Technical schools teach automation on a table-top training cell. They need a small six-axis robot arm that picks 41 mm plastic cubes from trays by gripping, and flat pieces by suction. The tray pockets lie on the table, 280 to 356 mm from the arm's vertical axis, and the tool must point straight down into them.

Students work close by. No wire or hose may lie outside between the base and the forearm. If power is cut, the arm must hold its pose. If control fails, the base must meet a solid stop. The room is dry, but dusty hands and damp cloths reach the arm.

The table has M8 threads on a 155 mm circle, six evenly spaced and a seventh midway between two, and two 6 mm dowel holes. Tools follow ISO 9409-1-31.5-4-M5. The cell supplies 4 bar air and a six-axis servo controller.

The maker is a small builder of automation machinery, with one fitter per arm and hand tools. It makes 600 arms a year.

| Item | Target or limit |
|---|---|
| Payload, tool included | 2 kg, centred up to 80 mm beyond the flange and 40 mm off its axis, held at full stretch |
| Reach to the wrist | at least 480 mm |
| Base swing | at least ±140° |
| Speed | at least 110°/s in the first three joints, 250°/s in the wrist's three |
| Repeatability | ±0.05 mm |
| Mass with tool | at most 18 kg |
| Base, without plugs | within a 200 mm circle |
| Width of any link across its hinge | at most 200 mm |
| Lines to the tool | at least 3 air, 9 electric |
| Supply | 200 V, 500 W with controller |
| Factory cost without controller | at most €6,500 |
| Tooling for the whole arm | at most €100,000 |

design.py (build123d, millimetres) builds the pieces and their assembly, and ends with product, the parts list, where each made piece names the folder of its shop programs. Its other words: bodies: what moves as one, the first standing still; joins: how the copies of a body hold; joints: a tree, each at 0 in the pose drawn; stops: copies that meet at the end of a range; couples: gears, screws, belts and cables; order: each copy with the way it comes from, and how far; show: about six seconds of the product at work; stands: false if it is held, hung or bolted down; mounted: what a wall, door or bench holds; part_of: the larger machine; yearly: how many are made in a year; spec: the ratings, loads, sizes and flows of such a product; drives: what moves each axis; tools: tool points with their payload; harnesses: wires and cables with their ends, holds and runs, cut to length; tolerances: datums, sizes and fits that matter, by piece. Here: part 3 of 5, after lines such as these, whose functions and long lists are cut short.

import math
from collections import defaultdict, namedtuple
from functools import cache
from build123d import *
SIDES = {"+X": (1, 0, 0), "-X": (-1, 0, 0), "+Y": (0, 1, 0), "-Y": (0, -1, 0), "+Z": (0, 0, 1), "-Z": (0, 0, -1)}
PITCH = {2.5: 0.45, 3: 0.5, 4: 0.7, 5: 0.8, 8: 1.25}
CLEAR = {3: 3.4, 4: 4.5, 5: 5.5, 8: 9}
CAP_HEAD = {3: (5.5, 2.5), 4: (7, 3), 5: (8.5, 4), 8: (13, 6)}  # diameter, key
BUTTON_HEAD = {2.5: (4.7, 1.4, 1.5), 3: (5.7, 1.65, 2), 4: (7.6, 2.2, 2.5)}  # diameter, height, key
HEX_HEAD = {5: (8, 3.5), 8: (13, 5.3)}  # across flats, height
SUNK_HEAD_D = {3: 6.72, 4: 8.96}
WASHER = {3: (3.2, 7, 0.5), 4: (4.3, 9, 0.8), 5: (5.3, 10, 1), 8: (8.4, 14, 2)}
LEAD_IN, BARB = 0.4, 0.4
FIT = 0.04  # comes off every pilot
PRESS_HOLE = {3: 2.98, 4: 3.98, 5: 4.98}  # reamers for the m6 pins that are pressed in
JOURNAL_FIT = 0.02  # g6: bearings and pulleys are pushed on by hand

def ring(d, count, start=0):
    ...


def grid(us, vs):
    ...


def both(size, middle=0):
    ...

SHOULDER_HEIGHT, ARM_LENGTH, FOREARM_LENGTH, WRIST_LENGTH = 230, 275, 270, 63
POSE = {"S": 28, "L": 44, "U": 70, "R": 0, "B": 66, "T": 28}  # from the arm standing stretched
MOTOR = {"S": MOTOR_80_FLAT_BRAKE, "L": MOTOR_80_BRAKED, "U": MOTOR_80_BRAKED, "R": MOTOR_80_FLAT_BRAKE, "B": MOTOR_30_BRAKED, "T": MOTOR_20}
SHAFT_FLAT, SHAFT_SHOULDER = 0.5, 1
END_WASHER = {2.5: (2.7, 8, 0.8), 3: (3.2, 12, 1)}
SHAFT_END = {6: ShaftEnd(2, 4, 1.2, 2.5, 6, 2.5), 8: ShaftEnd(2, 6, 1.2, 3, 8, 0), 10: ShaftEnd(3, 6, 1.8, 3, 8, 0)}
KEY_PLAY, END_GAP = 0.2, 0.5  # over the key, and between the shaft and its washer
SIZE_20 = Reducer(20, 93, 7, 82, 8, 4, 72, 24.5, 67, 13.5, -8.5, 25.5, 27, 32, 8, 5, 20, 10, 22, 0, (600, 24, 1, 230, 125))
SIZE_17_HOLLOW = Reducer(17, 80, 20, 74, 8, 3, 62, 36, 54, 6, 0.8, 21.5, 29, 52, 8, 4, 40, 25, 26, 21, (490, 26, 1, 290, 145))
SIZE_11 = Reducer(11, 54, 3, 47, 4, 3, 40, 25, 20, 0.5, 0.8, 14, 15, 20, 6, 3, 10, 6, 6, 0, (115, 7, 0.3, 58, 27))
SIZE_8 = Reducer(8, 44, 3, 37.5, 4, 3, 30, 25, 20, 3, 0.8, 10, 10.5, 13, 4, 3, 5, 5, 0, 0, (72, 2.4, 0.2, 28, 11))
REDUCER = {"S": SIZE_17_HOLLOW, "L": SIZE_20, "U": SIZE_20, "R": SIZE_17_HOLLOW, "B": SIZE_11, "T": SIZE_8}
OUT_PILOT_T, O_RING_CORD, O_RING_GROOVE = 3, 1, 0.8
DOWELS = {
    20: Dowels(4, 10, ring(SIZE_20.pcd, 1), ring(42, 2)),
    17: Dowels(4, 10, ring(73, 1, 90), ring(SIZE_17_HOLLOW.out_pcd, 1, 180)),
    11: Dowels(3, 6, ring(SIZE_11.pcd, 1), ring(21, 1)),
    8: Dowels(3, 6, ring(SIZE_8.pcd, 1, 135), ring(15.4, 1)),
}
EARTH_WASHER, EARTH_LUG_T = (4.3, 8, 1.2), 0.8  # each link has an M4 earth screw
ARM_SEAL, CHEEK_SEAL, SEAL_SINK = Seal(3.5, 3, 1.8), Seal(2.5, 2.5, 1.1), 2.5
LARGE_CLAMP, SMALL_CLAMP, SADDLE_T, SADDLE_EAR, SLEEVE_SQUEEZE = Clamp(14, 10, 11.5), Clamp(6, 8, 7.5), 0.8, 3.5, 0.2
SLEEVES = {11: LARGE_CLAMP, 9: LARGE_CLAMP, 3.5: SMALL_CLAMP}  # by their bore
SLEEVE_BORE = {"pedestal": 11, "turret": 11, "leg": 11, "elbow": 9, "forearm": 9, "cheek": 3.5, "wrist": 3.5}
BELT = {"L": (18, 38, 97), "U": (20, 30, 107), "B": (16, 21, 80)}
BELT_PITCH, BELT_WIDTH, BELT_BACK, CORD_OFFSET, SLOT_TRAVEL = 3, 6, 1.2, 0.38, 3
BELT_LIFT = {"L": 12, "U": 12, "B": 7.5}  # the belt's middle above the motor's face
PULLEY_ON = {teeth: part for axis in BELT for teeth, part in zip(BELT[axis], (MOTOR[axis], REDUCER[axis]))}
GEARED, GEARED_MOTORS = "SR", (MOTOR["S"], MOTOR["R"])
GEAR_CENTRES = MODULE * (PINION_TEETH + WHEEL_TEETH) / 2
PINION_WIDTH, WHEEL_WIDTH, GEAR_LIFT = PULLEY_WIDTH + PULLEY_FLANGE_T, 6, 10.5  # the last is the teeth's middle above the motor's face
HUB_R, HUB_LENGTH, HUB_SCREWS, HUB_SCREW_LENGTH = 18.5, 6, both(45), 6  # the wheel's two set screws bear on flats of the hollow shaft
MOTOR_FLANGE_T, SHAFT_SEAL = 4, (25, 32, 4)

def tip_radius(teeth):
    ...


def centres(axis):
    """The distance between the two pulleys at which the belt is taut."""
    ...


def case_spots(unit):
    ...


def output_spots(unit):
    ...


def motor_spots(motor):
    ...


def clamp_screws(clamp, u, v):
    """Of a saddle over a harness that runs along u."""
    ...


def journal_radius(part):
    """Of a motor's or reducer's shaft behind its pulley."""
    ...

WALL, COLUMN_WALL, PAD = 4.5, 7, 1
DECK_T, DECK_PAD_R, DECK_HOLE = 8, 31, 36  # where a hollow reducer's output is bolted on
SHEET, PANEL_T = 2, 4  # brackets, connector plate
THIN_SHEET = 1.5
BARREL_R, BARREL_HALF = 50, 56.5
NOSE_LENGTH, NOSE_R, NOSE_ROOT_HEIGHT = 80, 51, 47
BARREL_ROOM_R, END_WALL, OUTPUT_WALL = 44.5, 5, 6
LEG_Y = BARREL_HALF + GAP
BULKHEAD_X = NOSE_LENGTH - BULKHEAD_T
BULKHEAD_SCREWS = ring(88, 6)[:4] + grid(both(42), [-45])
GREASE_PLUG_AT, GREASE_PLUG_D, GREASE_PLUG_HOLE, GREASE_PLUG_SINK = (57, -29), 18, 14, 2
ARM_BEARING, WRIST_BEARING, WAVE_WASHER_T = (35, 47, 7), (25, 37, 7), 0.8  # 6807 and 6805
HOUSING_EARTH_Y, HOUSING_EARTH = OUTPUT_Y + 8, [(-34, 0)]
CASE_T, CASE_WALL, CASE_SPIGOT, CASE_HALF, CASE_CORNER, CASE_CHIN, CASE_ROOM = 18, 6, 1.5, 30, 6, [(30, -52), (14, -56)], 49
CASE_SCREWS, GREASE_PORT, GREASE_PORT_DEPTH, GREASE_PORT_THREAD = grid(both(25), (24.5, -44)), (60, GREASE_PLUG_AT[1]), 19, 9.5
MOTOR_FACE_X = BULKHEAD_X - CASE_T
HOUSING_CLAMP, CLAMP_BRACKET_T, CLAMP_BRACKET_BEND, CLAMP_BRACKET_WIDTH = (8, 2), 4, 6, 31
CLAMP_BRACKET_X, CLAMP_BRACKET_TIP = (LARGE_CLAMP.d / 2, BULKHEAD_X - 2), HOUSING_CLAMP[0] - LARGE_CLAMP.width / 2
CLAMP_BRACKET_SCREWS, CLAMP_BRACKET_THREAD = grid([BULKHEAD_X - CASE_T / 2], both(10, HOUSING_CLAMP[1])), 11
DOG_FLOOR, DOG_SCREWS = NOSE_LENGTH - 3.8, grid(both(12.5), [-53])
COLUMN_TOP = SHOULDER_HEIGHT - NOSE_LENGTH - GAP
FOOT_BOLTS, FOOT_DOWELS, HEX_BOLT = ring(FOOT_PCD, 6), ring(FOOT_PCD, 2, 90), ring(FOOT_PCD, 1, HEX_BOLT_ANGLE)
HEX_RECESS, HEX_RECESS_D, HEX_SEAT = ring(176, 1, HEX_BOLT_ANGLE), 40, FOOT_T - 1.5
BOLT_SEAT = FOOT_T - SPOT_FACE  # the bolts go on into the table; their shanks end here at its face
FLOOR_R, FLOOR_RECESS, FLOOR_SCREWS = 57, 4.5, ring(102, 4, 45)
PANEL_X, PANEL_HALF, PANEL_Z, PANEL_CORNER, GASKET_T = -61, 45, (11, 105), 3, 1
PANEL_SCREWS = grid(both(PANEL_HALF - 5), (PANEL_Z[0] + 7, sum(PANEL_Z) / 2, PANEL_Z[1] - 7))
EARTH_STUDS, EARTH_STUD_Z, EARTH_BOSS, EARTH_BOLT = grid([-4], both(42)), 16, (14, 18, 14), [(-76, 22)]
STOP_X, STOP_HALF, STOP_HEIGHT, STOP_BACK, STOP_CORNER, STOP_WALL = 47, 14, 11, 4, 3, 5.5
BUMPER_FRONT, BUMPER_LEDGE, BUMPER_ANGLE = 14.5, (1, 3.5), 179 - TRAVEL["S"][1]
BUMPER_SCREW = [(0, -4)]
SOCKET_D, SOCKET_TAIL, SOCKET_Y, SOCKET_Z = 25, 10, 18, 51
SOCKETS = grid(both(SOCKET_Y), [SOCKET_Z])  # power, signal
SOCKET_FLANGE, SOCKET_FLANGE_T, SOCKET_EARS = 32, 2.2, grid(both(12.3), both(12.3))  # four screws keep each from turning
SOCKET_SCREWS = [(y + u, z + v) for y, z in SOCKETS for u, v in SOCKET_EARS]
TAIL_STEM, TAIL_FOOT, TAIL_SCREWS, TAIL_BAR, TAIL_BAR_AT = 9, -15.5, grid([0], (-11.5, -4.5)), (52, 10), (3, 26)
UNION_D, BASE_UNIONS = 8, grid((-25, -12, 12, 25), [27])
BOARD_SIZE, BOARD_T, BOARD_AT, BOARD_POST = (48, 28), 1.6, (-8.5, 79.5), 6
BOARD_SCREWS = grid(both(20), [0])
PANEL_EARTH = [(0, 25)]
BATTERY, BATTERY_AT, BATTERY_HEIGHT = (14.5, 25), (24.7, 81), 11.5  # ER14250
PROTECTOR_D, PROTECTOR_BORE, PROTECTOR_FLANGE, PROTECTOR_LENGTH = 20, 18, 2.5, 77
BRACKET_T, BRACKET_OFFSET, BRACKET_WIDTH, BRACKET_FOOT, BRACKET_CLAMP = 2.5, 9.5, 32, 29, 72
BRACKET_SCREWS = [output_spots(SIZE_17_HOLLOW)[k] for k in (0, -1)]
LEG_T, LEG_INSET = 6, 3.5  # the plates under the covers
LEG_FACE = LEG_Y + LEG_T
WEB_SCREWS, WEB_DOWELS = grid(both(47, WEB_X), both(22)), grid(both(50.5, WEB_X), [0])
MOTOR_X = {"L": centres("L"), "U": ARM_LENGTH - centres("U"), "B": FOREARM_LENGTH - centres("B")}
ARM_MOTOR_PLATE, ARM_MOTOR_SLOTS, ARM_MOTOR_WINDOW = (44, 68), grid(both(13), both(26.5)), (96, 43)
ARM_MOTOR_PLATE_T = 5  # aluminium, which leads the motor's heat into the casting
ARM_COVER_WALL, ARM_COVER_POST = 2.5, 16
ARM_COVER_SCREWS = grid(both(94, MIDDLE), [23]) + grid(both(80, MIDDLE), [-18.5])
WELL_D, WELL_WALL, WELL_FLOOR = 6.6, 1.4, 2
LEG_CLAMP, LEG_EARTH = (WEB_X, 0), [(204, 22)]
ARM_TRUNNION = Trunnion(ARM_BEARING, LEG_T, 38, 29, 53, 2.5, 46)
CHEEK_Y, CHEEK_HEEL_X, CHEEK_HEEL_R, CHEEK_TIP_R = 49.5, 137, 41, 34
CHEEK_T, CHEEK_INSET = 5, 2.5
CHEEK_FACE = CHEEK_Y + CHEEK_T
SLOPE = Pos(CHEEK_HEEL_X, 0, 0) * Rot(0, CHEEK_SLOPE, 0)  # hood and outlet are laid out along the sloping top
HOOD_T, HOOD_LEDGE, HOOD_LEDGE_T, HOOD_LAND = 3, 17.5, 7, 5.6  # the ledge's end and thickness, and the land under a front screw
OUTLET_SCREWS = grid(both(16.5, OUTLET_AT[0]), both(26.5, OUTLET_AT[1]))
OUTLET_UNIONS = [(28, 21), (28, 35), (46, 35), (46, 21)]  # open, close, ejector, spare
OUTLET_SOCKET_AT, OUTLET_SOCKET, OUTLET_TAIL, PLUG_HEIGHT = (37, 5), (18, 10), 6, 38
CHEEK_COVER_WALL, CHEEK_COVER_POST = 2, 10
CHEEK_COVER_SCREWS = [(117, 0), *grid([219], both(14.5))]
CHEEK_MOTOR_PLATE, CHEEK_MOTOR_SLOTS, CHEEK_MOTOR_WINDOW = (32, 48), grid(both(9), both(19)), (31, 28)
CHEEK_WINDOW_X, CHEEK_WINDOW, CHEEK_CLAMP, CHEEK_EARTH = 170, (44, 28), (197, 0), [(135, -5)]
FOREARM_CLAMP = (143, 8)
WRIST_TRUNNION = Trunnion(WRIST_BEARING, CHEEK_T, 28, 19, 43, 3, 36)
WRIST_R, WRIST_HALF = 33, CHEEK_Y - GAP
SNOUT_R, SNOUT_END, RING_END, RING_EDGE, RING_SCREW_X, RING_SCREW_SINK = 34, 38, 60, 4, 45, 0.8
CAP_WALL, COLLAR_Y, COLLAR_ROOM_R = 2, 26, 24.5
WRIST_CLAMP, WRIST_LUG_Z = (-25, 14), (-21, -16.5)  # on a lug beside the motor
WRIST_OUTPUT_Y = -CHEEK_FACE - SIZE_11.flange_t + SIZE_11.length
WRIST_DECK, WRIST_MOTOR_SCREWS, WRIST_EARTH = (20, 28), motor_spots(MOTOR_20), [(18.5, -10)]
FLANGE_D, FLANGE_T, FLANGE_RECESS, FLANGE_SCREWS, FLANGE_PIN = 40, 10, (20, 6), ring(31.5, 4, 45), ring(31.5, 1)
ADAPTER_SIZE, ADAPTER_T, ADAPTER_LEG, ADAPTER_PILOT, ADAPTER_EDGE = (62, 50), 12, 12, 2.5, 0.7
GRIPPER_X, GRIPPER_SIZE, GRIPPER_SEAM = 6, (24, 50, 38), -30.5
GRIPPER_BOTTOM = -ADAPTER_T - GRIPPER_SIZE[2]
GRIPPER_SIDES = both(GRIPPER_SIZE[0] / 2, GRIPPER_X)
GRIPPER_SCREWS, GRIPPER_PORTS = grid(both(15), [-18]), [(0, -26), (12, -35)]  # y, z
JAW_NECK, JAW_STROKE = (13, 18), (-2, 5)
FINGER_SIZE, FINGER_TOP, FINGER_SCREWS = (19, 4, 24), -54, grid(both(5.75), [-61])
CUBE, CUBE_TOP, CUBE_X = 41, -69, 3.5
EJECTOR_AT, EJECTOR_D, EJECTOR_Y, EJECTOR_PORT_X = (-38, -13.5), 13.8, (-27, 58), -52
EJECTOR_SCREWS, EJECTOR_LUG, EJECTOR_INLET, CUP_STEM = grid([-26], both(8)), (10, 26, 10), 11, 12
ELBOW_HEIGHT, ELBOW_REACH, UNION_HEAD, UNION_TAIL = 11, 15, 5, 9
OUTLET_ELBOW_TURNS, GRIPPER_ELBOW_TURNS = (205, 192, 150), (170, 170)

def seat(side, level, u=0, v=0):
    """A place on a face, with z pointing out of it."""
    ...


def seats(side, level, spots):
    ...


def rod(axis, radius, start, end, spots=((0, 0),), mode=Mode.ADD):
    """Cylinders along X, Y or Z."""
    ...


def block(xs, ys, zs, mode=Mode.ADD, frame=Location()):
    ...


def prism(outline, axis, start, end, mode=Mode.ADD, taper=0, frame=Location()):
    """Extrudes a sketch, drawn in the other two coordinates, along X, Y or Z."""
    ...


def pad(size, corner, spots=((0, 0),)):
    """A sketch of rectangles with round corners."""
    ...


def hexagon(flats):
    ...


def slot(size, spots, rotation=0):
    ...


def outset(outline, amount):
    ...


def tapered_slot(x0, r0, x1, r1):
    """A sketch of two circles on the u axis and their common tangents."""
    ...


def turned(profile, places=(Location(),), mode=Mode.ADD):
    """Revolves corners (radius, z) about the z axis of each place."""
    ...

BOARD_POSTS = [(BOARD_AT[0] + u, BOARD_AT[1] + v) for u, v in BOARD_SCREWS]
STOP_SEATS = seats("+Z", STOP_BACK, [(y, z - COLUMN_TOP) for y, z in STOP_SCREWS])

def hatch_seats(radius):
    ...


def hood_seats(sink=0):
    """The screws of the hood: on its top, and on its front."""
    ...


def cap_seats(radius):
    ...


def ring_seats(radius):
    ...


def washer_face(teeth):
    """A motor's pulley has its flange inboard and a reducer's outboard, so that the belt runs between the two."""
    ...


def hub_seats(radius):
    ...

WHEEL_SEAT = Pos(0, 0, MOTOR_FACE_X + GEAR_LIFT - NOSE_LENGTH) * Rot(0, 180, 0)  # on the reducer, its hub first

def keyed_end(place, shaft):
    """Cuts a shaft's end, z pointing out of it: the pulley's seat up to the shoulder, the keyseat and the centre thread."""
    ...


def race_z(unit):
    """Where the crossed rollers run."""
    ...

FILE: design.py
def roller_section(unit, play=0):
    half = min(unit.race_r / 7, 3) + play
    return [(unit.race_r - half, race_z(unit)), (unit.race_r, race_z(unit) - half), (unit.race_r + half, race_z(unit)), (unit.race_r, race_z(unit) + half)]


def case_length(unit):
    return unit.flange_t if unit.bore else unit.length - 2


def o_ring_bore(unit):
    return unit.pilot + 3 if unit.size > 11 else 0


def dowel_holes(unit, spots, level):
    pins = DOWELS[unit.size]
    rod("Z", PRESS_HOLE[pins.d] / 2, *both(pins.length / 2, level), spots, Mode.SUBTRACT)


def make_reducer_case(unit):
    """Input cover and the outer ring of the output bearing, with the circular spline, or with the hat-shaped flexspline of a hollow unit."""
    shaft, pilot, flange, body, spline, race, end = journal_radius(unit) + 0.03, (unit.pilot - FIT) / 2, unit.flange_d / 2, (unit.body_d - FIT) / 2, unit.spline_r, unit.race_r + 0.2, case_length(unit)
    cover = [(shaft, unit.floor), (shaft, -unit.pilot_t), (pilot - 0.3, -unit.pilot_t), (pilot, 0.3 - unit.pilot_t), (pilot, 0), (flange, 0), (flange, unit.flange_t)]
    mouth = [(race + 2.5, end), (race + 2.5, end - 2), (race, end - 2)]
    with BuildPart() as case:
        if unit.bore:
            turned(cover + mouth + [(race, 5), (spline, 5), (spline, 30), (spline - 0.6, 30), (spline - 0.6, unit.floor)])
        else:
            turned(cover + [(body, unit.flange_t), (body, end - LEAD_IN), (body - LEAD_IN, end)] + mouth + [(race, 10), (spline + 0.05, 10), (spline + 0.05, unit.floor)])
        turned(roller_section(unit), mode=Mode.SUBTRACT)
        if o_ring_bore(unit):
            r = o_ring_bore(unit) / 2
            turned([(r - 0.2, 0), (r + 1.2, 0), (r + 1.2, O_RING_GROOVE), (r - 0.2, O_RING_GROOVE)], mode=Mode.SUBTRACT)
        if not unit.shaft_length:
            rod("Z", unit.shaft - 0.97, -unit.pilot_t, 1, mode=Mode.SUBTRACT)
        rod("Z", CLEAR[unit.screw] / 2, 0, unit.flange_t, case_spots(unit), Mode.SUBTRACT)
        dowel_holes(unit, DOWELS[unit.size].case, 0)
    return case.part


def make_reducer_output(unit):
    """The inner ring of the output bearing, with the cup-shaped flexspline, or with the circular spline of a hollow unit."""
    spline, race, pilot, end = unit.spline_r, unit.race_r - 0.2, (unit.out_pilot - FIT) / 2, unit.length
    nose = [(pilot, end), (pilot, end + OUT_PILOT_T - LEAD_IN), (pilot - LEAD_IN, end + OUT_PILOT_T)]
    with BuildPart() as output:
        if unit.bore:
            shaft, body, step = unit.shaft / 2 + 0.03, unit.body_d / 2, unit.flange_t + 1
            turned([(spline + 1, 6), (race, 6), (race, step), (body, step), (body, end), *nose, (shaft, end + OUT_PILOT_T), (shaft, 31), (spline + 0.05, 31), (spline + 0.05, step), (spline + 1, step)])
        else:
            turned([(0, end - 11), (spline - 0.6, end - 11), (spline - 0.6, unit.floor + 0.7), (spline, unit.floor + 0.7), (spline, end - 11), (race, end - 11), (race, end), *nose, (0, end + OUT_PILOT_T)])
        turned(roller_section(unit, 0.03), mode=Mode.SUBTRACT)
        rod("Z", unit.out_screw / 2, end - 10, end, output_spots(unit), Mode.SUBTRACT)
        dowel_holes(unit, DOWELS[unit.size].output, end)
    return output.part


def make_wave_generator(unit):
    shaft, cam, start, collar, disc = journal_radius(unit), unit.spline_r - 0.65, -unit.shaft_length, unit.floor + 0.05, unit.floor + 1.7
    with BuildPart() as generator:
        if unit.bore:
            end, bore, seat_r = unit.length + OUT_PILOT_T - 1, unit.bore / 2, shaft - JOURNAL_FIT / 2
            turned([(bore, start), (seat_r - LEAD_IN, start), (seat_r, start + LEAD_IN), (seat_r, collar), (shaft + 1.5, collar), (shaft + 1.5, 23), (cam, 23), (cam, 29), (shaft + 1.5, 29), (shaft + 1.5, 30.95), (shaft, 30.95), (shaft, end), (bore, end)])
            for place in hub_seats(shaft):
                block(both(shaft), both(2), (-SHAFT_FLAT, 0), Mode.SUBTRACT, WHEEL_SEAT * place)
        elif unit.shaft_length:
            turned([(0, start), (shaft, start), (shaft, collar), (shaft + 2, collar), (shaft + 2, disc), (cam, disc), (cam, disc + 6), (shaft, disc + 6), (shaft, unit.length - 11.05), (0, unit.length - 11.05)])
            keyed_end(seat("-Z", start), unit.shaft)
        else:
            hub = unit.shaft - 1
            turned([(shaft, -unit.pilot_t), (hub, -unit.pilot_t), (hub, collar), (hub + 1, collar), (hub + 1, disc), (cam, disc), (cam, 7), (shaft, 7), (shaft, unit.length - 11.05), (0, unit.length - 11.05), (0, 5), (shaft, 5)])
            block((shaft - SHAFT_FLAT, shaft + 0.3), both(shaft - 0.5), (-unit.pilot_t, 5))  # the flat that the motor's shaft drives
    return generator.part


def make_rollers(unit):  # drawn as one ring
    with BuildPart() as rollers:
        turned(roller_section(unit))
    return rollers.part


def make_lip_seal(unit):
    r, end = unit.race_r, case_length(unit)
    with BuildPart() as seal:
        turned([(r - 0.2, end - 1.4), (r + 0.4, end - 1.4), (r + 0.8, end - 0.7), (r + 1.9, end - 0.7), (r + 1.9, end - 2), (r + 2.7, end - 2), (r + 2.7, end), (r + 0.3, end)])
    return seal.part


def make_shaft_seal():  # its lip toward +z, and drawn 0.2 into the shaft
    lip, rim, width = SHAFT_SEAL[0] / 2 - 0.2, SHAFT_SEAL[1] / 2, SHAFT_SEAL[2]
    with BuildPart() as seal:
        turned([(lip + 0.8, 0), (rim, 0), (rim, width), (rim - 1, width), (rim - 1, 1), (lip + 1.4, 1), (lip + 0.8, width - 0.5), (lip, width - 1)])
    return seal.part


def make_belt(axis):  # its teeth are left out
    small, large = (tip_radius(teeth) for teeth in BELT[axis][:2])
    with BuildPart() as belt:
        prism(tapered_slot(0, large + BELT_BACK, centres(axis), small + BELT_BACK), "Z", *both(BELT_WIDTH / 2))
        prism(tapered_slot(0, large, centres(axis), small), "Z", *both(BELT_WIDTH / 2), Mode.SUBTRACT)
    return belt.part


def make_washer(bore, outside, thickness):
    with BuildPart() as washer:
        turned([(bore / 2, 0), (outside / 2, 0), (outside / 2, thickness), (bore / 2, thickness)])
    return washer.part


def make_wave_washer(bearing):  # 3 high when free; drawn flat, at its fitted height
    return make_washer(bearing[1] - 4.5, bearing[1] - 0.4, WAVE_WASHER_T)


def make_bearing_ring(bearing, outer):  # balls are drawn as one with the inner ring, and seals with the outer ring
    bore, outside, width = bearing
    pitch, ball = (bore + outside) / 4, width / 5
    with BuildPart() as race:
        near, far = (pitch - 1, outside / 2) if outer else (bore / 2, pitch - 1.1)
        turned([(near, 0), (far, 0), (far, width), (near, width)])
        with Locations((0, 0, width / 2)):
            Torus(pitch, ball + 0.03 * outer, mode=Mode.SUBTRACT if outer else Mode.ADD)
    return race.part


def make_o_ring(bore):
    with BuildPart() as o_ring:
        Torus((bore + O_RING_CORD) / 2, O_RING_CORD / 2)
    return o_ring.part

def make_cover_seal(outline, seal):  # drawn round; the cover squeezes it by a quarter
    path = outset(outline, seal.d / 2 - seal.depth).wire()
    with BuildPart() as cord:
        with BuildSketch(Plane(path @ 0, x_dir=(0, 0, 1), z_dir=path % 0)):
            Circle(seal.d / 2)
        sweep(path=path)
    return cord.part


# ---------------------------------------------------------------- bought fasteners


def shank(d, length):
    tip = 0.7 * PITCH[d]
    return [(d / 2, tip - length), (d / 2 - tip, -length), (0, -length)]


def make_cap_screw(d, length):
    head, key = CAP_HEAD[d]
    with BuildPart() as screw:
        turned([(0, d), (head / 2 - d / 10, d), (head / 2, d * 0.9), (head / 2, 0), (d / 2, 0), *shank(d, length)])
        prism(hexagon(key), "Z", d * 0.45, d, Mode.SUBTRACT)
    return screw.part


def make_button_screw(d, length):
    head, height, key = BUTTON_HEAD[d]
    with BuildPart() as screw:
        with BuildSketch(Plane.XZ):
            with BuildLine():
                Polyline((head / 2, 0.25), (head / 2, 0), (d / 2, 0), *shank(d, length), (0, height), (key * 0.65, height))
                RadiusArc((key * 0.65, height), (head / 2, 0.25), head / 2)
            make_face()
        revolve(axis=Axis.Z)
        prism(hexagon(key), "Z", height * 0.4, height, Mode.SUBTRACT)
    return screw.part


def make_sunk_screw(d, length):
    head = SUNK_HEAD_D[d]
    with BuildPart() as screw:
        turned([(0, 0), (head / 2, 0), (d / 2, (d - head) / 2), *shank(d, length)])
        prism(hexagon(BUTTON_HEAD[d][2]), "Z", -0.45 * d, 0, Mode.SUBTRACT)
    return screw.part


def make_set_screw(length):
    with BuildPart() as screw:
        turned([(0, 0), (1.5, 0), *shank(3, length)])
        prism(hexagon(1.5), "Z", -1.2, 0, Mode.SUBTRACT)
    return screw.part


def make_hex_bolt(d, length):
    flats, height = HEX_HEAD[d]
    with BuildPart() as bolt:
        prism(hexagon(flats), "Z", 0, height)
        turned([(0, 0), (0.6 * flats, 0), (0.6 * flats, 0.85 * height), (0.49 * flats, height), (0, height)], mode=Mode.INTERSECT)
        turned([(0, 0), (d / 2, 0), *shank(d, length)])
    return bolt.part


def make_key(tip):
    with BuildPart() as key:
        block((0, tip.key), both(tip.key / 2), (-tip.key_length, 0))
    return key.part


def make_dowel(d, length):
    with BuildPart() as dowel:
        rod("Z", d / 2, 0, length)
        chamfer(dowel.edges().filter_by(GeomType.CIRCLE), d / 10)
    return dowel.part


def post_thread(length):
    return min(length - 0.8, 9)


def make_post(d, length, stud):
    with BuildPart() as post:
        prism(hexagon(CAP_HEAD[d][0]), "Z", 0, length)
        turned([(0, 0), (d / 2, 0), *shank(d, stud)])
        rod("Z", d / 2, length - post_thread(length), length, mode=Mode.SUBTRACT)
    return post.part


# ---------------------------------------------------------------- bought electric and air parts


def make_saddle(clamp):  # the harness runs along x
    r, t, tip = clamp.d / 2, SADDLE_T, clamp.screw + SADDLE_EAR
    with BuildPart() as saddle:
        prism(slot((2 * (clamp.d + t), clamp.d + 2 * t), [(0, 0)], 90), "X", *both(clamp.width / 2))
        split(bisect_by=Plane.XY)
        prism(pad((clamp.width, 2 * tip), 2), "Z", 0, t)
        prism(slot((4 * r, 2 * r), [(0, 0)], 90), "X", *both(clamp.width / 2), Mode.SUBTRACT)
        rod("Z", CLEAR[3] / 2, 0, t, grid([0], both(clamp.screw)), Mode.SUBTRACT)
    return saddle.part


def make_sleeve(bore):  # drawn a little into its saddle, and without its slit
    clamp = SLEEVES[bore]
    return make_washer(bore, clamp.d + 2 * SLEEVE_SQUEEZE, clamp.width + 2)


def make_panel_socket(pins, earth_lead=0):  # its flange is drawn with the gasket under it
    r = SOCKET_D / 2
    with BuildPart() as socket:
        turned([(0, -SOCKET_TAIL), (r, -SOCKET_TAIL), (r, 0), (r + 1.5, 0), (r + 1.5, 16), (r, 16), (r, 4), (0, 4)])
        prism(pad((SOCKET_FLANGE, SOCKET_FLANGE), 3), "Z", 0, SOCKET_FLANGE_T)
        rod("Z", CLEAR[3] / 2, 0, SOCKET_FLANGE_T, SOCKET_EARS, Mode.SUBTRACT)
        rod("Z", 0.5, 4, 11, pins[:-1])
        rod("Z", 0.5, 4, 11 + earth_lead, pins[-1:])
    return socket.part


def make_lock_nut(d, flats):
    with BuildPart() as nut:
        prism(hexagon(flats), "Z", 0, 3)
        rod("Z", d / 2, 0, 3, mode=Mode.SUBTRACT)
    return nut.part


def make_air_union():  # M5 port
    with BuildPart() as union:
        prism(hexagon(10), "Z", 0, UNION_HEAD)
        rod("Z", UNION_D / 2, -UNION_TAIL, 0)
        turned([(0, UNION_HEAD), (2.5, UNION_HEAD), (2.5, 0), (1.25, 0), (1.25, -UNION_TAIL), (0, -UNION_TAIL)], mode=Mode.SUBTRACT)
    return union.part


def make_air_elbow():  # M5 to a 4 hose, which leaves toward +x
    with BuildPart() as elbow:
        rod("Z", 2.5, -3.5, 0)
        prism(hexagon(8), "Z", 0, 3)
        turned([(0, 3), (3.8, 3), (3.8, ELBOW_HEIGHT + 4.4, 3), (0, ELBOW_HEIGHT + 4.4)])
        turned([(0, 0), (3.2, 0), (3.2, 4.2), (4.6, 5.5), (4.6, ELBOW_REACH - 2.5), (3.2, ELBOW_REACH - 2.5), (3.2, ELBOW_REACH - 1.2), (4.4, ELBOW_REACH - 1.2), (4.4, ELBOW_REACH), (0, ELBOW_REACH)], [seat("+X", 0, 0, ELBOW_HEIGHT)])
        rod("Z", 1.25, -3.5, ELBOW_HEIGHT + 1.5, mode=Mode.SUBTRACT)
        rod("X", 1.1, 0, ELBOW_REACH, [(0, ELBOW_HEIGHT)], Mode.SUBTRACT)
    return elbow.part


def make_port_plug():
    with BuildPart() as plug:
        turned([(0, 2.5), (4, 2.5, 0.6), (4, 0), (2.5, 0), *shank(5, 3.5)])
        block(both(4), both(0.5), (1.3, 2.5), Mode.SUBTRACT)
    return plug.part


def make_outlet_socket():
    with BuildPart() as socket:
        prism(pad((24, 14), 1), "Z", 0, 1)
        prism(pad([size + 0.25 for size in OUTLET_SOCKET], 1), "Z", -OUTLET_TAIL, 6)
        block(both(6.2), both(2.7), (-OUTLET_TAIL, 4.7 - OUTLET_TAIL), Mode.SUBTRACT)  # takes a DF11 2x5 plug from behind
    return socket.part


def make_tool_plug():
    with BuildPart() as plug:
        prism(pad((26, 16), 1), "Z", 1, 21)
        prism(pad((17, 13), 1, [(-1.5, 0)]), "Z", 21, PLUG_HEIGHT - 3)
        rod("Z", 3.8, PLUG_HEIGHT - 3, PLUG_HEIGHT)
        rod("Z", 2, 21, 23, grid([10], both(4)))  # screws of the cable clamp
        block(both(0.3, 10), both(7), (22.2, 23), Mode.SUBTRACT)
        for way in (-1, 1):  # the hood's shoulder with its screw, and the sunk panel above it
            block((-13, -4), (0, way * 8), (21, 27))
            rod("Y", 2.4, way * 7.2, way * 8, [(-9, 23.5)], Mode.SUBTRACT)
            rod("Y", 1.8, way * 7.2, way * 7.9, [(-9, 23.5)])
            prism(pad((10, 5), 0.5, [(0, 31)]), "Y", way * 6, way * 7, Mode.SUBTRACT)
        rod("Y", 1.8, *both(8.6), [(-9, 12)])  # latch buttons
        prism(pad([size + 0.2 for size in OUTLET_SOCKET], 1), "Z", 1, 6.5, Mode.SUBTRACT)
    return plug.part


def make_battery():
    with BuildPart() as battery:
        rod("Y", BATTERY[0] / 2, *both(BATTERY[1] / 2), [(0, BATTERY_HEIGHT)])
    return battery.part


def make_battery_clip():
    r = BATTERY[0] / 2
    with BuildPart() as clip:
        block(both(5), both(6), (0, BATTERY_HEIGHT - r + 1))
        rod("Y", r + 1.1, *both(6), [(0, BATTERY_HEIGHT)])
        rod("Y", r, *both(6), [(0, BATTERY_HEIGHT)], Mode.SUBTRACT)
        block(both(2 * r), both(6), (BATTERY_HEIGHT + 3, BATTERY_HEIGHT + 2 * r), Mode.SUBTRACT)
        turned([(0, 0), (1.6, 0), (1.6, 2), (3.2, 2), (3.2, BATTERY_HEIGHT), (0, BATTERY_HEIGHT)], mode=Mode.SUBTRACT)
    return clip.part


def make_gripper_body():
    width, length, _ = GRIPPER_SIZE
    left, right = GRIPPER_SIDES
    piston = (GRIPPER_X, GRIPPER_BOTTOM + 11)
    with BuildPart() as body:
        prism(pad((width, length), 0.8, [(GRIPPER_X, 0)]), "Z", GRIPPER_BOTTOM, -ADAPTER_T)
        block(both(8, GRIPPER_X), both(length / 2 - 2), both(5, piston[1]), Mode.SUBTRACT)
        for side, way in (("-Y", -1), ("+Y", 1)):
            block(both(8, GRIPPER_X), [way * (y + stroke) for y, stroke in zip(JAW_NECK, JAW_STROKE)], (GRIPPER_BOTTOM, piston[1]), Mode.SUBTRACT)
            # The cylinder's end cap behind its circlip, the seam above it, and the slot of the finger switch
            turned([(0, 0), (10, 0), (10, -0.4), (8.3, -0.4), (8.3, -1.2), (0, -1.2)], [seat(side, way * length / 2, *piston)], Mode.SUBTRACT)
            rod("Y", 1.8, way * (length / 2 - 1.2), way * (length / 2 - 0.4), grid(both(3.5, GRIPPER_X), [piston[1] + 6.8]))
            block(GRIPPER_SIDES, (way * (length / 2 - 0.3), way * length / 2), both(0.2, GRIPPER_SEAM), Mode.SUBTRACT)
            for half, levels in ((8.5, (-27.5, -22)), (6, (-22, -19.5))):
                block(both(half, GRIPPER_X), (way * (length / 2 - 2), way * length / 2), levels, Mode.SUBTRACT)
        rod("X", 2, right - 9, right, GRIPPER_SCREWS, Mode.SUBTRACT)
        rod("X", 2.5, left, left + 5, GRIPPER_PORTS, Mode.SUBTRACT)
    return body.part


def make_gripper_jaw():
    rack = both(4.97, GRIPPER_BOTTOM + 11)
    with BuildPart() as jaw:
        block(both(FINGER_SIZE[0] / 2), (JAW_NECK[0] - 2, CUBE / 2), (CUBE_TOP + 3.5, GRIPPER_BOTTOM - 0.03))
        block(both(7.97), JAW_NECK, (GRIPPER_BOTTOM - 1, rack[1]))
        block((0.5, 7.97), (-8, JAW_NECK[1]), rack)
        rod("Y", 1.5, CUBE / 2 - 8, CUBE / 2, FINGER_SCREWS, Mode.SUBTRACT)
    return jaw.part


def make_ejector():
    (x, z), (front, back), r = EJECTOR_AT, EJECTOR_Y, EJECTOR_D / 2
    with BuildPart() as ejector:
        turned([(0, front - EJECTOR_INLET), (4.5, front - EJECTOR_INLET), (4.5, front - 8), (5.6, front - 8), (5.6, front), (r, front, 1), (r, 36), (r - 0.6, 36), (r - 0.6, 37), (r, 37), (r, back, 2), (0, back)], [seat("+Y", 0, x, z)])
        prism(Pos(x, z) * hexagon(12), "Y", front - 4, front)
        rod("X", r - 0.3, EJECTOR_PORT_X, x, [(0, z)])
        block((x, EJECTOR_SCREWS[0][0] + EJECTOR_LUG[0] / 2), both(EJECTOR_LUG[1] / 2), (-ADAPTER_T - EJECTOR_LUG[2], -ADAPTER_T))
        rod("Z", CLEAR[3] / 2, -ADAPTER_T - EJECTOR_LUG[2], -ADAPTER_T, EJECTOR_SCREWS, Mode.SUBTRACT)
        rod("Y", 1.25, front - EJECTOR_INLET, back, [(x, z)], Mode.SUBTRACT)
        turned([(0, 0), (4, 0), (4, 7), (1.1, 7), (1.1, x - EJECTOR_PORT_X), (0, x - EJECTOR_PORT_X)], [seat("+X", EJECTOR_PORT_X, 0, z)], Mode.SUBTRACT)
    return ejector.part


def make_cup_stem():
    with BuildPart() as stem:
        prism(hexagon(13), "Z", 0, 7.5)
        prism(hexagon(15), "Z", 8.5, CUP_STEM)
        turned([(0, -6), (4, -6), (4, 0), (6, 0), (6, CUP_STEM), (4, CUP_STEM), (4, CUP_STEM + 4), (4 + BARB, CUP_STEM + 4), (3.6, CUP_STEM + 7), (0, CUP_STEM + 7)])
        rod("Z", 2, -6, CUP_STEM + 7, mode=Mode.SUBTRACT)
    return stem.part


def make_suction_cup():
    with BuildPart() as cup:
        turned([(3.85, 0), (9, 0), (9, 7.5), (23.4, 16, 1), (12, 22), (21, 24.4), (21, 25), (9.5, 22.6), (20, 16), (8, 9), (3.85, 9)])
    return cup.part


def make_cube():
    with BuildPart() as cube:
        block(both(CUBE / 2), both(CUBE / 2), (-CUBE, 0))
        prism(pad((23, 23), 3), "Z", -CUBE, 0, Mode.SUBTRACT)
    return cube.part


# ---------------------------------------------------------------- frames of the links

BASE = Rot(0, 0, -90)
SWING = BASE * Rot(0, 0, POSE["S"]) * Pos(0, 0, SHOULDER_HEIGHT)
TURRET = SWING * Rot(0, 90, 0)
ARM = SWING * Rot(0, POSE["L"] - 90, 0)
ELBOW = ARM * Pos(ARM_LENGTH, 0, 0) * Rot(0, POSE["U"], 0)
FOREARM = ELBOW * Rot(POSE["R"], 0, 0)
WRIST = FOREARM * Pos(FOREARM_LENGTH, 0, 0) * Rot(0, POSE["B"], 0)
TOOL = WRIST * seat("-X", WRIST_LENGTH) * Rot(0, 0, -POSE["T"])
PANEL = BASE * seat("+X", PANEL_X - 0.8 * GASKET_T - PANEL_T)  # the plate squeezes its gasket by a fifth
BOARD = PANEL * Pos(*BOARD_AT, PANEL_T + BOARD_POST)
HOOD = FOREARM * SLOPE
OUTLET = HOOD * Pos(0, 0, CHEEK_HEEL_R + THIN_SHEET)

MOTOR_AT = {
    "S": TURRET * seat("+X", MOTOR_FACE_X, 0, -GEAR_CENTRES),
    "L": ARM * seat("-Y", -LEG_FACE, MOTOR_X["L"]),
    "U": ARM * seat("-Y", -LEG_FACE, MOTOR_X["U"]),
    "R": ELBOW * seat("+X", MOTOR_FACE_X, 0, -GEAR_CENTRES),
    "B": FOREARM * seat("-Y", -CHEEK_FACE, MOTOR_X["B"]) * Rot(0, 0, 180),
    "T": WRIST * seat("+X", WRIST_DECK[0]),
}
REDUCER_AT = {
    "S": TURRET * seat("+X", NOSE_LENGTH),
    "L": ARM * seat("+Y", -LEG_Y),
    "U": ARM * seat("+Y", -LEG_Y, ARM_LENGTH),
    "R": ELBOW * seat("+X", NOSE_LENGTH),
    "B": FOREARM * seat("+Y", WRIST_OUTPUT_Y - SIZE_11.length, FOREARM_LENGTH),
    "T": WRIST * seat("+X", WRIST_DECK[1]),
}
OUTPUT_AT = {
    "S": BASE * seat("-Z", SHOULDER_HEIGHT - NOSE_LENGTH),
    "L": TURRET * seat("+Y", -LEG_Y),
    "U": ELBOW * seat("+Y", -LEG_Y),
    "R": FOREARM * seat("+X", NOSE_LENGTH) * Rot(0, 0, -90),
    "B": WRIST * seat("+Y", WRIST_OUTPUT_Y - SIZE_11.length),
    "T": TOOL * seat("-Z", FLANGE_T + SIZE_8.length),
}
CARRIER = {"S": "turret", "L": "lower arm", "U": "lower arm", "R": "elbow", "B": "forearm", "T": "wrist"}  # holds the motor and the reducer's case
DRIVEN = {"S": "pedestal", "L": "turret", "U": "elbow", "R": "forearm", "B": "wrist", "T": "tool"}  # is bolted to the reducer's output
BELT_HEADING = {"L": 0, "U": 180, "B": 180}  # from the reducer toward the motor
STAGED = [axis for axis in MOTOR if axis in BELT or axis in GEARED]  # a belt or a pair of gears lies between motor and reducer


def at(frame, *point):
    return list((frame * Pos(*point)).position)


def shift(frame, *way):
    return list((frame * Pos(*way)).position - frame.position)


def along(frame, *way):
    return list(Vector(shift(frame, *way)).normalized())


# ---------------------------------------------------------------- every copy, in the order of assembly
# Screws, set screws and posts go in with medium threadlocker, but for the earth screws and those that hold plastic pieces.
# The reducers' cap screws are class 12.9; at 9 kN each, the eight M5 of L or U hold 170 N m before their dowels bear.

PLACES, BODIES, PRESSED = defaultdict(list), defaultdict(list, pedestal=[]), []


def put(name, body, *places):
    """Notes copies of a piece on a body, and gives their names."""
    first = len(PLACES[name]) + 1
    PLACES[name] += places
    copies = [f"{name}-{first + k}" for k in range(len(places))]
    BODIES[body] += copies
    return copies


def fit(name, body, places, way=(0, 0, 1), travel=40):
    """One step: the copies come from `way`, taken in their own frame."""
    return {"put": put(name, body, *places), "from": along(places[0], *way), "travel": travel}


def unit_of(name, steps, frame, way, travel):
    """Steps that are done on the bench, and the step that brings the result."""
    return [{"group": name, "steps": steps}, {"put": ["@" + name], "from": along(frame, *way), "travel": travel}]


def on(frame, side, level, spots):
    return [frame * place for place in seats(side, level, spots)]


def motor_step(axis, way):
    motor, place = MOTOR[axis], MOTOR_AT[axis]
    copies = put(f"Stator {motor.name}", CARRIER[axis], place) + put(f"Rotor {motor.name}", f"{axis} rotor", place) + put(f"Encoder {motor.name}", CARRIER[axis], place)
    if motor.brake:
        copies += put(f"Brake {motor.name}", CARRIER[axis], place)
    MOTOR_COPIES[axis] = copies
    return {"put": copies, "from": along(place, 0, 0, way), "travel": 70}


def reducer_steps(axis, way=1):
    """The reducer gets its dowels on the bench, and goes onto its O-ring if it has one."""
    unit, place, body = REDUCER[axis], REDUCER_AT[axis], CARRIER[axis]
    pins, case, output = DOWELS[unit.size], put(f"{axis} reducer case", body, place), put(f"{axis} reducer output", DRIVEN[axis], OUTPUT_AT[axis])
    inside = put(f"{axis} crossed rollers", body, place) + put(f"{axis} lip seal", body, place) + put(f"{axis} wave generator", f"{axis} input" if axis in STAGED else f"{axis} rotor", place)
    dowel, half = f"Dowel {pins.d}x{pins.length}", pins.length / 2
    pressing = [
        fit(dowel, body, on(place, "+Z", -half if way > 0 else 0, pins.case), (0, 0, -way), 25),
        fit(dowel, DRIVEN[axis], on(OUTPUT_AT[axis], "+Z", unit.length - half, pins.output), travel=25),
    ]
    PRESSED.extend([pin, *part, "press"] for step, part in zip(pressing, (case, output)) for pin in step["put"])
    o_ring = [fit(f"O-ring {o_ring_bore(unit)}", body, [place * Pos(0, 0, O_RING_GROOVE / 2)])] if o_ring_bore(unit) else []
    return o_ring + unit_of(f"{axis} reducer", [{"put": case + output + inside}, *pressing], place, (0, 0, way), 70)


def output_screws(axis, name, wall, spots=None):
    unit = REDUCER[axis]
    return fit(name, DRIVEN[axis], on(OUTPUT_AT[axis], "+Z", unit.length + wall, spots or output_spots(unit)), travel=20)


def keyed_steps(name, body, shaft, place, side, level):
    """A pulley or pinion with its key, and the washer and end screw on that side of it."""
    tip = SHAFT_END[shaft]
    washer = place * seat(side, level) * Pos(0, 0, -tip.sunk)
    WHEEL_COPIES[body] = f"{name}-{len(PLACES[name]) + 1}"
    return [
        fit(f"Key {tip.key}x{tip.key_length}", body, [washer * Pos(shaft / 2 - tip.seat_depth, 0, -END_GAP)], travel=12),
        fit(name, body, [place], SIDES[side], 12),
        fit(f"End washer M{tip.screw}", body, [washer], travel=12),
        fit(f"Button screw M{tip.screw}x{tip.screw_length}", body, [washer * Pos(0, 0, END_WASHER[tip.screw][2])], travel=12),
    ]


def pulley_steps(body, teeth, place):
    return keyed_steps(f"Pulley {teeth}", body, PULLEY_ON[teeth].shaft, place, *washer_face(teeth))


def belt_plane(axis):
    """The middle of the belt, on the reducer's axis."""
    level = (REDUCER_AT[axis].inverse() * MOTOR_AT[axis] * Pos(0, 0, BELT_LIFT[axis])).position.Z
    return REDUCER_AT[axis] * Pos(0, 0, level)


def reducer_pulley(axis):
    return pulley_steps(f"{axis} input", BELT[axis][1], belt_plane(axis))


def belt_drive(axis, plate, thickness, spots):
    """The motor with its plate and pulley, the screws in the plate's slots, and the belt."""
    motor, place, body, screw = MOTOR[axis], MOTOR_AT[axis], CARRIER[axis], MOTOR[axis].screw
    motor_screw, clamp_screw = (8, 10) if thickness == SHEET else (12, 14)
    clamps = on(place, "+Z", thickness, spots)
    bench = [fit(plate, body, [place]), motor_step(axis, -1), fit(f"Button screw M{screw}x{motor_screw}", body, on(place, "+Z", thickness, motor_spots(motor)))]
    return [
        *unit_of(f"{axis} motor", bench + pulley_steps(f"{axis} rotor", BELT[axis][0], place * Pos(0, 0, BELT_LIFT[axis])), place, (0, 0, 1), 110),
        {"put": put(f"{axis} belt", body, belt_plane(axis) * Rot(0, 0, BELT_HEADING[axis])), "in_place": "wound"},  # slipped over both pulleys while the motor is slack
        fit(f"Washer M{screw}", body, clamps),
        fit(f"Cap screw M{screw}x{clamp_screw}", body, [clamp * Pos(0, 0, WASHER[screw][2]) for clamp in clamps]),
    ]


def nose_drive(axis, frame, bulkhead_steps):
    """The hollow reducer, its gears and its motor on the bulkhead, which goes into the nose as one. The pinion passes the motor's seat."""
    body, unit, motor, place, wheel = CARRIER[axis], REDUCER[axis], MOTOR[axis], MOTOR_AT[axis], REDUCER_AT[axis] * WHEEL_SEAT
    case, seal = fit("Gear case", body, [frame]), fit("Shaft seal", body, [frame * seat("+X", MOTOR_FACE_X + CASE_WALL - SHAFT_SEAL[2])])
    PRESSED.append([*seal["put"], *case["put"], "press"])
    pinion = keyed_steps("Pinion", f"{axis} rotor", motor.shaft, place * Pos(0, 0, GEAR_LIFT), "+Z", PINION_WIDTH / 2)
    bench = [
        *bulkhead_steps,
        *reducer_steps(axis),
        fit("Cap screw M3x25", body, on(REDUCER_AT[axis], "+Z", unit.flange_t, case_spots(unit))),
        fit("Gear wheel", f"{axis} input", [wheel], travel=25),
        *(fit(f"Set screw M3x{HUB_SCREW_LENGTH}", f"{axis} input", [wheel * screw], travel=8) for screw in hub_seats(unit.shaft / 2 - SHAFT_FLAT + HUB_SCREW_LENGTH)),
        *unit_of(f"{axis} gear case", [case, seal], frame, (-1, 0, 0), 30),
        fit("Cap screw M4x25", body, on(frame, "-X", MOTOR_FACE_X, CASE_SCREWS)),
        *unit_of(f"{axis} motor", [motor_step(axis, -1), *pinion], place, (0, 0, -1), 30),
        fit("Cap screw M4x10", body, on(place, "-Z", -MOTOR_FLANGE_T, motor_spots(motor)), travel=15),
        fit("Button screw M4x8", body, on(frame, "-Y", -CASE_HALF, [GREASE_PORT])),  # shuts the port, after 6 g of gear grease
        fit("Clamp bracket", body, [frame], (0, 1, 0)),
        fit("Button screw M4x10", body, on(frame, "+Y", CASE_HALF + CLAMP_BRACKET_T, CLAMP_BRACKET_SCREWS)),
    ]
    return [
        *unit_of(f"{axis} drive", bench, frame, (1, 0, 0), 120),
        fit("Cap screw M4x10", body, on(frame, "+X", NOSE_LENGTH - 4.2, BULKHEAD_SCREWS)),
        fit("Cable protector", DRIVEN[axis], [OUTPUT_AT[axis] * seat("-Z", unit.length + OUT_PILOT_T + PROTECTOR_FLANGE)], (0, 0, -1), 80),
        fit("Grease plug", body, on(frame, "-Y", GREASE_PLUG_SINK - NOSE_R, [GREASE_PLUG_AT])),
    ]


def bearing_steps(name, bearing, inside, outside, frame, face):
    """A wave washer and a ball bearing in the free end of a barrel."""
    place = frame * seat("+Y", face - bearing[2])
    washer = fit(f"Wave washer {bearing[1]}", outside, [place * Pos(0, 0, -WAVE_WASHER_T)])
    return [washer, {"put": put(f"Bearing {name} outer ring", outside, place) + put(f"Bearing {name} inner ring", inside, place), "from": washer["from"], "travel": 20}]


def trunnion_steps(name, pin, body, places):
    return [fit(name, body, places, (0, 0, -1)), fit("Button screw M3x8", body, [screw for place in places for screw in on(place, "-Z", -pin.flange_t, ring(pin.pcd, 4, 45))])]


def clamp_steps(name):
    """A hold of the harness is closed once that is laid: the slit sleeve goes round it, and the saddle over the sleeve."""
    (body, place), bore = CLAMPS[name], SLEEVE_BORE[name]
    clamp = SLEEVES[bore]
    sleeve = fit(f"Clamp sleeve {bore}", body, [place * seat("+X", -clamp.width / 2 - 1, 0, clamp.d / 2)], (0, 1, 0), 15)
    saddle = {"put": put(f"Saddle {clamp.d}", body, place), "path": [shift(place, 0, 0, 16), *SADDLE_WAY.get(name, [])]}
    SADDLES[name] = *sleeve["put"], *saddle["put"]
    return [sleeve, saddle, fit("Clamp screw M3x5", body, on(place, "+Z", SADDLE_T, clamp_screws(clamp, 0, 0)), travel=10)]


def earth_screw(name, body, place, length=8):
    """A serrated washer bites into the link under the lug, whose wires leave along the place's x."""
    washer, screw = fit("Earth washer", body, [place], travel=12), fit(f"Earth screw M4x{length}", body, [place * Pos(0, 0, EARTH_WASHER[2] + EARTH_LUG_T)], travel=12)
    LUGS[name] = screw["put"][0], place * Pos(0, 0, EARTH_WASHER[2])
    return [washer, screw]


def cover_steps(name, body, places, plate, post, spots):
    """The cord is cut to the groove's length and glued into it unstretched, end to end; the cover goes over it onto its posts."""
    return [step for place in places for step in (
        fit(f"{name} seal", body, [place * Pos(0, 0, plate - SEAL_SINK)]),
        fit(name, body, [place]),
        fit("Cover screw M3x6", body, on(place, "+Z", plate + post + WELL_FLOOR, spots)),
    )]


def union_steps(body, frame, side, levels, spots):
    outside = on(frame, side, levels[0], spots)
    return [fit("Air union", body, outside), fit("Union nut", body, [place * seat("-Z", -abs(levels[1] - levels[0])) for place in outside], travel=12)]


MOTOR_COPIES, WHEEL_COPIES, SADDLES, LUGS = {}, {}, {}, {}
PLUG_BRACKET = OUTPUT_AT["S"] * Pos(0, 0, SIZE_17_HOLLOW.length + DECK_T)
CLAMPS = {  # body and seat; the harness runs along the seat's x
    "pedestal": ("pedestal", PLUG_BRACKET * seat("-X", BRACKET_OFFSET, 0, BRACKET_CLAMP) * Rot(0, 0, -90)),
    "turret": ("turret", TURRET * seat("-X", CLAMP_BRACKET_X[0], *HOUSING_CLAMP)),
    "leg": ("lower arm", ARM * seat("+Y", LEG_FACE, *LEG_CLAMP)),
    "elbow": ("elbow", ELBOW * seat("-X", CLAMP_BRACKET_X[0], *HOUSING_CLAMP)),
    "forearm": ("forearm", FOREARM * seat("+Y", WALL - CHEEK_Y, *FOREARM_CLAMP) * Rot(0, 0, -90)),
    "cheek": ("forearm", FOREARM * seat("+Y", CHEEK_FACE, *CHEEK_CLAMP)),
    "wrist": ("wrist", WRIST * seat("-Z", WRIST_LUG_Z[0], *WRIST_CLAMP)),
}
SADDLE_WAY = {"forearm": [shift(FOREARM, *move) for move in ((0, 0, 13), (34, 0, 0), (0, 0, 40))]}  # it comes in under the hood's ledge
ARM_COVERS = [ARM * turn * seat("-Y", -LEG_Y) for turn in (Location(), Pos(ARM_LENGTH, 0, 0) * Rot(0, 0, 180))]
CHEEK_COVERS = [FOREARM * seat("-Y", -CHEEK_Y), FOREARM * seat("+Y", CHEEK_Y)]
HATCH_WAY = {"turret": [(-8.5, 0, 1.9), (-17, 0, -3), (-15, 0, -8.6), (-11, 0, -13.2), (-35, 0, -70)], "elbow": [(-70, 0, 45)]}  # the turret's hatch slides in under the web
SOCKET_AT = on(PANEL, "-Z", 0, SOCKETS)
TAIL_BRACKET = PANEL * Pos(0, SOCKET_Z, PANEL_T) * Rot(0, 0, 180)
BATTERY_CLIP = PANEL * Pos(*BATTERY_AT, PANEL_T)
OUTLET_PLUG = OUTLET * Pos(*OUTLET_SOCKET_AT, 0)
OUTLET_ELBOWS = [place * Rot(0, 0, turn) for place, turn in zip(on(OUTLET, "+Z", UNION_HEAD, OUTLET_UNIONS), OUTLET_ELBOW_TURNS)]
GRIPPER_ELBOWS = [place * Rot(0, 0, turn) for place, turn in zip(on(TOOL, "-X", GRIPPER_SIDES[0], GRIPPER_PORTS), GRIPPER_ELBOW_TURNS)]
JAWS = {body: TOOL * Pos(GRIPPER_X, 0, 0) * Rot(0, 0, turn) for body, turn in (("rear jaw", 0), ("front jaw", 180))}
STEM = TOOL * seat("-X", EJECTOR_PORT_X, 0, EJECTOR_AT[1])
EXHAUST = at(TOOL, EJECTOR_AT[0], EJECTOR_Y[1] - 2, EJECTOR_AT[1])

LOWER_ARM_STEPS = [
    fit("Lower arm", "lower arm", [ARM]),
    fit("Dowel 4x12", "lower arm", on(ARM, "+Y", LEG_Y - 7, WEB_DOWELS)),
    *(step for axis, frame in (("L", TURRET), ("U", ELBOW)) for step in (
        *reducer_steps(axis),
        fit("Cap screw M4x14", "lower arm", on(REDUCER_AT[axis], "+Z", SIZE_20.flange_t, case_spots(SIZE_20))),
        *reducer_pulley(axis),
        fit("Joint housing", DRIVEN[axis], [frame], (0, 1, 0), 130),
        output_screws(axis, "Washer M5", OUTPUT_WALL),
        output_screws(axis, "Cap screw M5x16", OUTPUT_WALL + WASHER[5][2]),
        *earth_screw(f"{DRIVEN[axis]} earth", DRIVEN[axis], frame * seat("+Y", HOUSING_EARTH_Y, *HOUSING_EARTH[0]) * Rot(0, 0, -70)),
        *bearing_steps("6807", ARM_BEARING, "lower arm", DRIVEN[axis], frame, BARREL_HALF),
        *belt_drive(axis, "Arm motor plate", ARM_MOTOR_PLATE_T, ARM_MOTOR_SLOTS),
    )),
    fit("Support leg", "lower arm", [ARM], (0, 1, 0)),
    *trunnion_steps("Arm trunnion", ARM_TRUNNION, "lower arm", on(ARM, "-Y", LEG_FACE, [(0, 0), (ARM_LENGTH, 0)])),
    fit("Cap screw M5x16", "lower arm", on(ARM, "+Y", LEG_FACE, WEB_SCREWS)),
    *earth_screw("leg earth", "lower arm", ARM * seat("+Y", LEG_FACE, *LEG_EARTH[0]) * Rot(0, 0, 180)),
    *(fit("Post M3x16", "lower arm", on(place, "+Z", LEG_T, ARM_COVER_SCREWS)) for place in ARM_COVERS),
    *nose_drive("S", TURRET, [
        fit("Turret bulkhead", "turret", [TURRET]),
        fit("Stop dog", "turret", [TURRET], (1, 0, 0)),
        fit("Button screw M4x8", "turret", on(TURRET, "-X", BULKHEAD_X, DOG_SCREWS)),
    ]),
    *nose_drive("R", ELBOW, [fit("Bulkhead", "elbow", [ELBOW])]),
]
STOP = BASE * seat("+X", STOP_X, 0, COLUMN_TOP)

PEDESTAL_STEPS = [
    fit("Pedestal", "pedestal", [BASE]),
    fit("Stop block", "pedestal", [STOP]),
    fit("Countersunk screw M4x10", "pedestal", [STOP * place for place in STOP_SEATS]),
    fit("Bumper", "pedestal", [STOP]),
    fit("Cover screw M3x8", "pedestal", on(STOP, "+Z", BUMPER_FRONT, BUMPER_SCREW)),
    *unit_of("arm", LOWER_ARM_STEPS, BASE, (0, 0, 1), 60),
    output_screws("S", "Cap screw M4x16", DECK_T, output_spots(SIZE_17_HOLLOW)[1:-1]),
    fit("Plug bracket", "pedestal", [PLUG_BRACKET]),
    output_screws("S", "Cap screw M4x16", DECK_T + BRACKET_T, BRACKET_SCREWS),
    *(step for name, place, turn in zip(("supply earth", "pedestal earth"), on(BASE, "-Z", EARTH_STUD_Z, EARTH_STUDS), (-110, 90)) for step in earth_screw(name, "pedestal", place * Rot(0, 0, turn))),
]
FOREARM_STEPS = [
    fit("Forearm", "forearm", [FOREARM], (1, 0, 0), 60),
    output_screws("R", "Cap screw M4x16", DECK_T),
    *unit_of("wrist", [
        fit("Wrist body", "wrist", [WRIST]),
        *earth_screw("wrist earth", "wrist", WRIST * seat("-X", WRIST_DECK[0] + PAD, *WRIST_EARTH[0]) * Rot(0, 0, -90), 6),  # it ends well short of the T reducer's flange
        *bearing_steps("6805", WRIST_BEARING, "forearm", "wrist", WRIST, WRIST_HALF),
    ], WRIST, (1, 0, 0), 100),
    *reducer_steps("B", -1),
    fit("Cap screw M3x8", "forearm", on(REDUCER_AT["B"], "-Z", 0, case_spots(SIZE_11))),
    output_screws("B", "Cap screw M3x14", -WRIST_OUTPUT_Y - COLLAR_Y + PAD),
    *trunnion_steps("Wrist trunnion", WRIST_TRUNNION, "forearm", [FOREARM * seat("-Y", CHEEK_FACE, FOREARM_LENGTH)]),
    *reducer_pulley("B"),
    *belt_drive("B", "Wrist motor plate", SHEET, CHEEK_MOTOR_SLOTS),
    *earth_screw("forearm earth", "forearm", FOREARM * seat("+Y", CHEEK_FACE, *CHEEK_EARTH[0])),
    *(fit("Post M3x10", "forearm", on(place, "+Z", CHEEK_T, CHEEK_COVER_SCREWS)) for place in CHEEK_COVERS),
    motor_step("T", -1),
    fit("Cap screw M3x10", "wrist", on(REDUCER_AT["T"], "+Z", -3.5, WRIST_MOTOR_SCREWS)),
    *reducer_steps("T"),
    fit("Cap screw M3x8", "wrist", on(REDUCER_AT["T"], "+Z", SIZE_8.flange_t, case_spots(SIZE_8))),
    fit("Tool flange", "tool", [TOOL], (0, 0, -1)),
    output_screws("T", "Countersunk screw M3x10", FLANGE_T - FLANGE_RECESS[1]),
    fit("Wrist ring", "wrist", [WRIST * seat("+X", SNOUT_END)]),
    *(fit("Cover screw M3x6", "wrist", [WRIST * place], travel=10) for place in ring_seats(SNOUT_R - RING_SCREW_SINK)),
]
PANEL_STEPS = [
    fit("Connector plate", "pedestal", [PANEL]),
    fit("Gasket", "pedestal", [PANEL * Pos(0, 0, PANEL_T)]),
    fit("Power socket", "pedestal", SOCKET_AT[:1]),
    fit("Signal socket", "pedestal", SOCKET_AT[1:]),
    fit("Button screw M3x6", "pedestal", on(PANEL, "-Z", -SOCKET_FLANGE_T, SOCKET_SCREWS)),
    fit("Tail bracket", "pedestal", [TAIL_BRACKET]),
    fit("Clamp screw M3x5", "pedestal", on(TAIL_BRACKET, "+Z", THIN_SHEET, TAIL_SCREWS)),
    *union_steps("pedestal", PANEL, "-Z", (0, PANEL_T), BASE_UNIONS),
    *earth_screw("panel earth", "pedestal", PANEL * Pos(*PANEL_EARTH[0], PANEL_T) * Rot(0, 0, 90), 6),
    fit("Post M3x6", "pedestal", on(PANEL, "+Z", PANEL_T, BOARD_POSTS)),
    fit("Encoder board", "pedestal", [BOARD]),
    fit("Button screw M3x6", "pedestal", on(BOARD, "+Z", BOARD_T, BOARD_SCREWS)),
    fit("Battery clip", "pedestal", [BATTERY_CLIP]),
    fit("Button screw M3x6", "pedestal", [BATTERY_CLIP * Pos(0, 0, 2)]),
    fit("Battery", "pedestal", [BATTERY_CLIP], (0, 1, 0)),
]
HOOD_STEPS = [
    fit("Hood", "forearm", [HOOD]),
    fit("Outlet plate", "forearm", [OUTLET * Pos(0, 0, -THIN_SHEET)]),
    fit("Button screw M3x5", "forearm", on(OUTLET, "+Z", 0, OUTLET_SCREWS)),
    *union_steps("forearm", OUTLET, "+Z", (0, -THIN_SHEET - HOOD_T), OUTLET_UNIONS),
    fit("Outlet socket", "forearm", [OUTLET_PLUG]),
]
CLOSING_STEPS = [
    *(step for name in CLAMPS for step in clamp_steps(name)),
    *unit_of("connector panel", PANEL_STEPS, PANEL, (0, 0, -1), 50),
    {"put": put("Hood gasket", "forearm", HOOD), "from": along(HOOD, 1, 0, 1), "travel": 20},
    *unit_of("hood", HOOD_STEPS, HOOD, (0, 0, 1), 80),
    *(fit(name, "forearm", [FOREARM * place for place in row], travel=10) for name, row in zip(("Hood screw M3x8", "Cover screw M3x8"), hood_seats())),
    fit("Button screw M4x12", "pedestal", on(PANEL, "-Z", 0, PANEL_SCREWS)),
    *(step for body, frame in (("turret", TURRET), ("elbow", ELBOW)) for step in (
        *({"put": put(name, body, frame), "path": [shift(frame, *move) for move in HATCH_WAY[body]]} for name in ("Hatch gasket", "Hatch")),
        *(fit("Cover screw M3x6", body, [frame * place for place in hatch_seats(BARREL_R)[row:row + 2]], travel=10) for row in (0, 2)),
    )),
    *cover_steps("Arm cover", "lower arm", ARM_COVERS, LEG_T, ARM_COVER_POST, ARM_COVER_SCREWS),
    *cover_steps("Cheek cover", "forearm", CHEEK_COVERS, CHEEK_T, CHEEK_COVER_POST, CHEEK_COVER_SCREWS),
    fit("Wrist gasket", "wrist", [WRIST], (-1, 0, 0), 70),
    fit("Wrist cap", "wrist", [WRIST], (-1, 0, 0), 70),
    *(fit("Cover screw M3x6", "wrist", [WRIST * place for place in cap_seats(WRIST_R)[row:row + 2]], travel=10) for row in (0, 2)),
    fit("Bottom cover", "pedestal", [BASE * seat("-Z", FLOOR_RECESS)]),
    fit("Button screw M4x8", "pedestal", on(BASE, "-Z", FLOOR_RECESS - THIN_SHEET, FLOOR_SCREWS)),
    *({"put": put(name, "pedestal", BASE * Pos(*spot, BOLT_SEAT + lift)), "path": [[0, 0, rise], shift(BASE, *spot, 0)]}
      for spot in FOOT_BOLTS for name, lift, rise in (("Washer M8", 0, 5), ("Foot bolt M8", WASHER[8][2], 25))),
    fit("Spring washer M8", "pedestal", on(BASE, "+Z", HEX_SEAT, HEX_BOLT)),
    fit("Hexagon bolt M8", "pedestal", on(BASE, "+Z", HEX_SEAT + WASHER[8][2], HEX_BOLT)),
    *({"put": put(name, "pedestal", BASE * Pos(*EARTH_BOLT[0], BOLT_SEAT + lift)), "path": [[0, 0, 9], shift(BASE, -20, 0, 0)]} for name, lift in (("Washer M5", 0), ("Earth bolt M5x8", WASHER[5][2]))),
]
TOOL_STEPS = [
    fit("Dowel 5x10", "tool", on(TOOL, "-Z", 5, FLANGE_PIN)),
    fit("Tool adapter", "tool", [TOOL], (0, 0, -1)),
    fit("Cap screw M5x12", "tool", on(TOOL, "-Z", 7 - ADAPTER_T, FLANGE_SCREWS)),
    fit("Ejector", "tool", [TOOL], (0, 0, -1)),
    fit("Cap screw M3x16", "tool", on(TOOL, "-Z", -ADAPTER_T - EJECTOR_LUG[2], EJECTOR_SCREWS)),
    fit("Cup stem", "tool", [STEM]),
    fit("Suction cup", "tool", [STEM * Pos(0, 0, CUP_STEM)]),
    *unit_of("gripper", [
        {"put": put("Gripper body", "tool", TOOL) + [put("Gripper jaw", body, jaw)[0] for body, jaw in JAWS.items()]},
        fit("Air elbow", "tool", GRIPPER_ELBOWS),
        *(step for body, jaw in JAWS.items() for step in (fit("Finger", body, [jaw * Pos(0, CUBE / 2, 0)], (0, 1, 0)), fit("Cap screw M3x10", body, on(jaw, "+Y", CUBE / 2 + FINGER_SIZE[1], FINGER_SCREWS)))),
    ], TOOL, (0, 0, -1), 40),
    fit("Cap screw M4x16", "tool", on(TOOL, "+X", ADAPTER_SIZE[0] / 2 - 4.2, GRIPPER_SCREWS)),
    fit("Port plug", "forearm", on(OUTLET, "+Z", UNION_HEAD, OUTLET_UNIONS[3:])),
    fit("Air elbow", "forearm", OUTLET_ELBOWS),
    fit("Tool plug", "forearm", [OUTLET_PLUG]),
    fit("Cube", "tool", [TOOL * Pos(CUBE_X, 0, CUBE_TOP)], (0, 0, -1)),
]
ORDER = PEDESTAL_STEPS + FOREARM_STEPS + CLOSING_STEPS + TOOL_STEPS
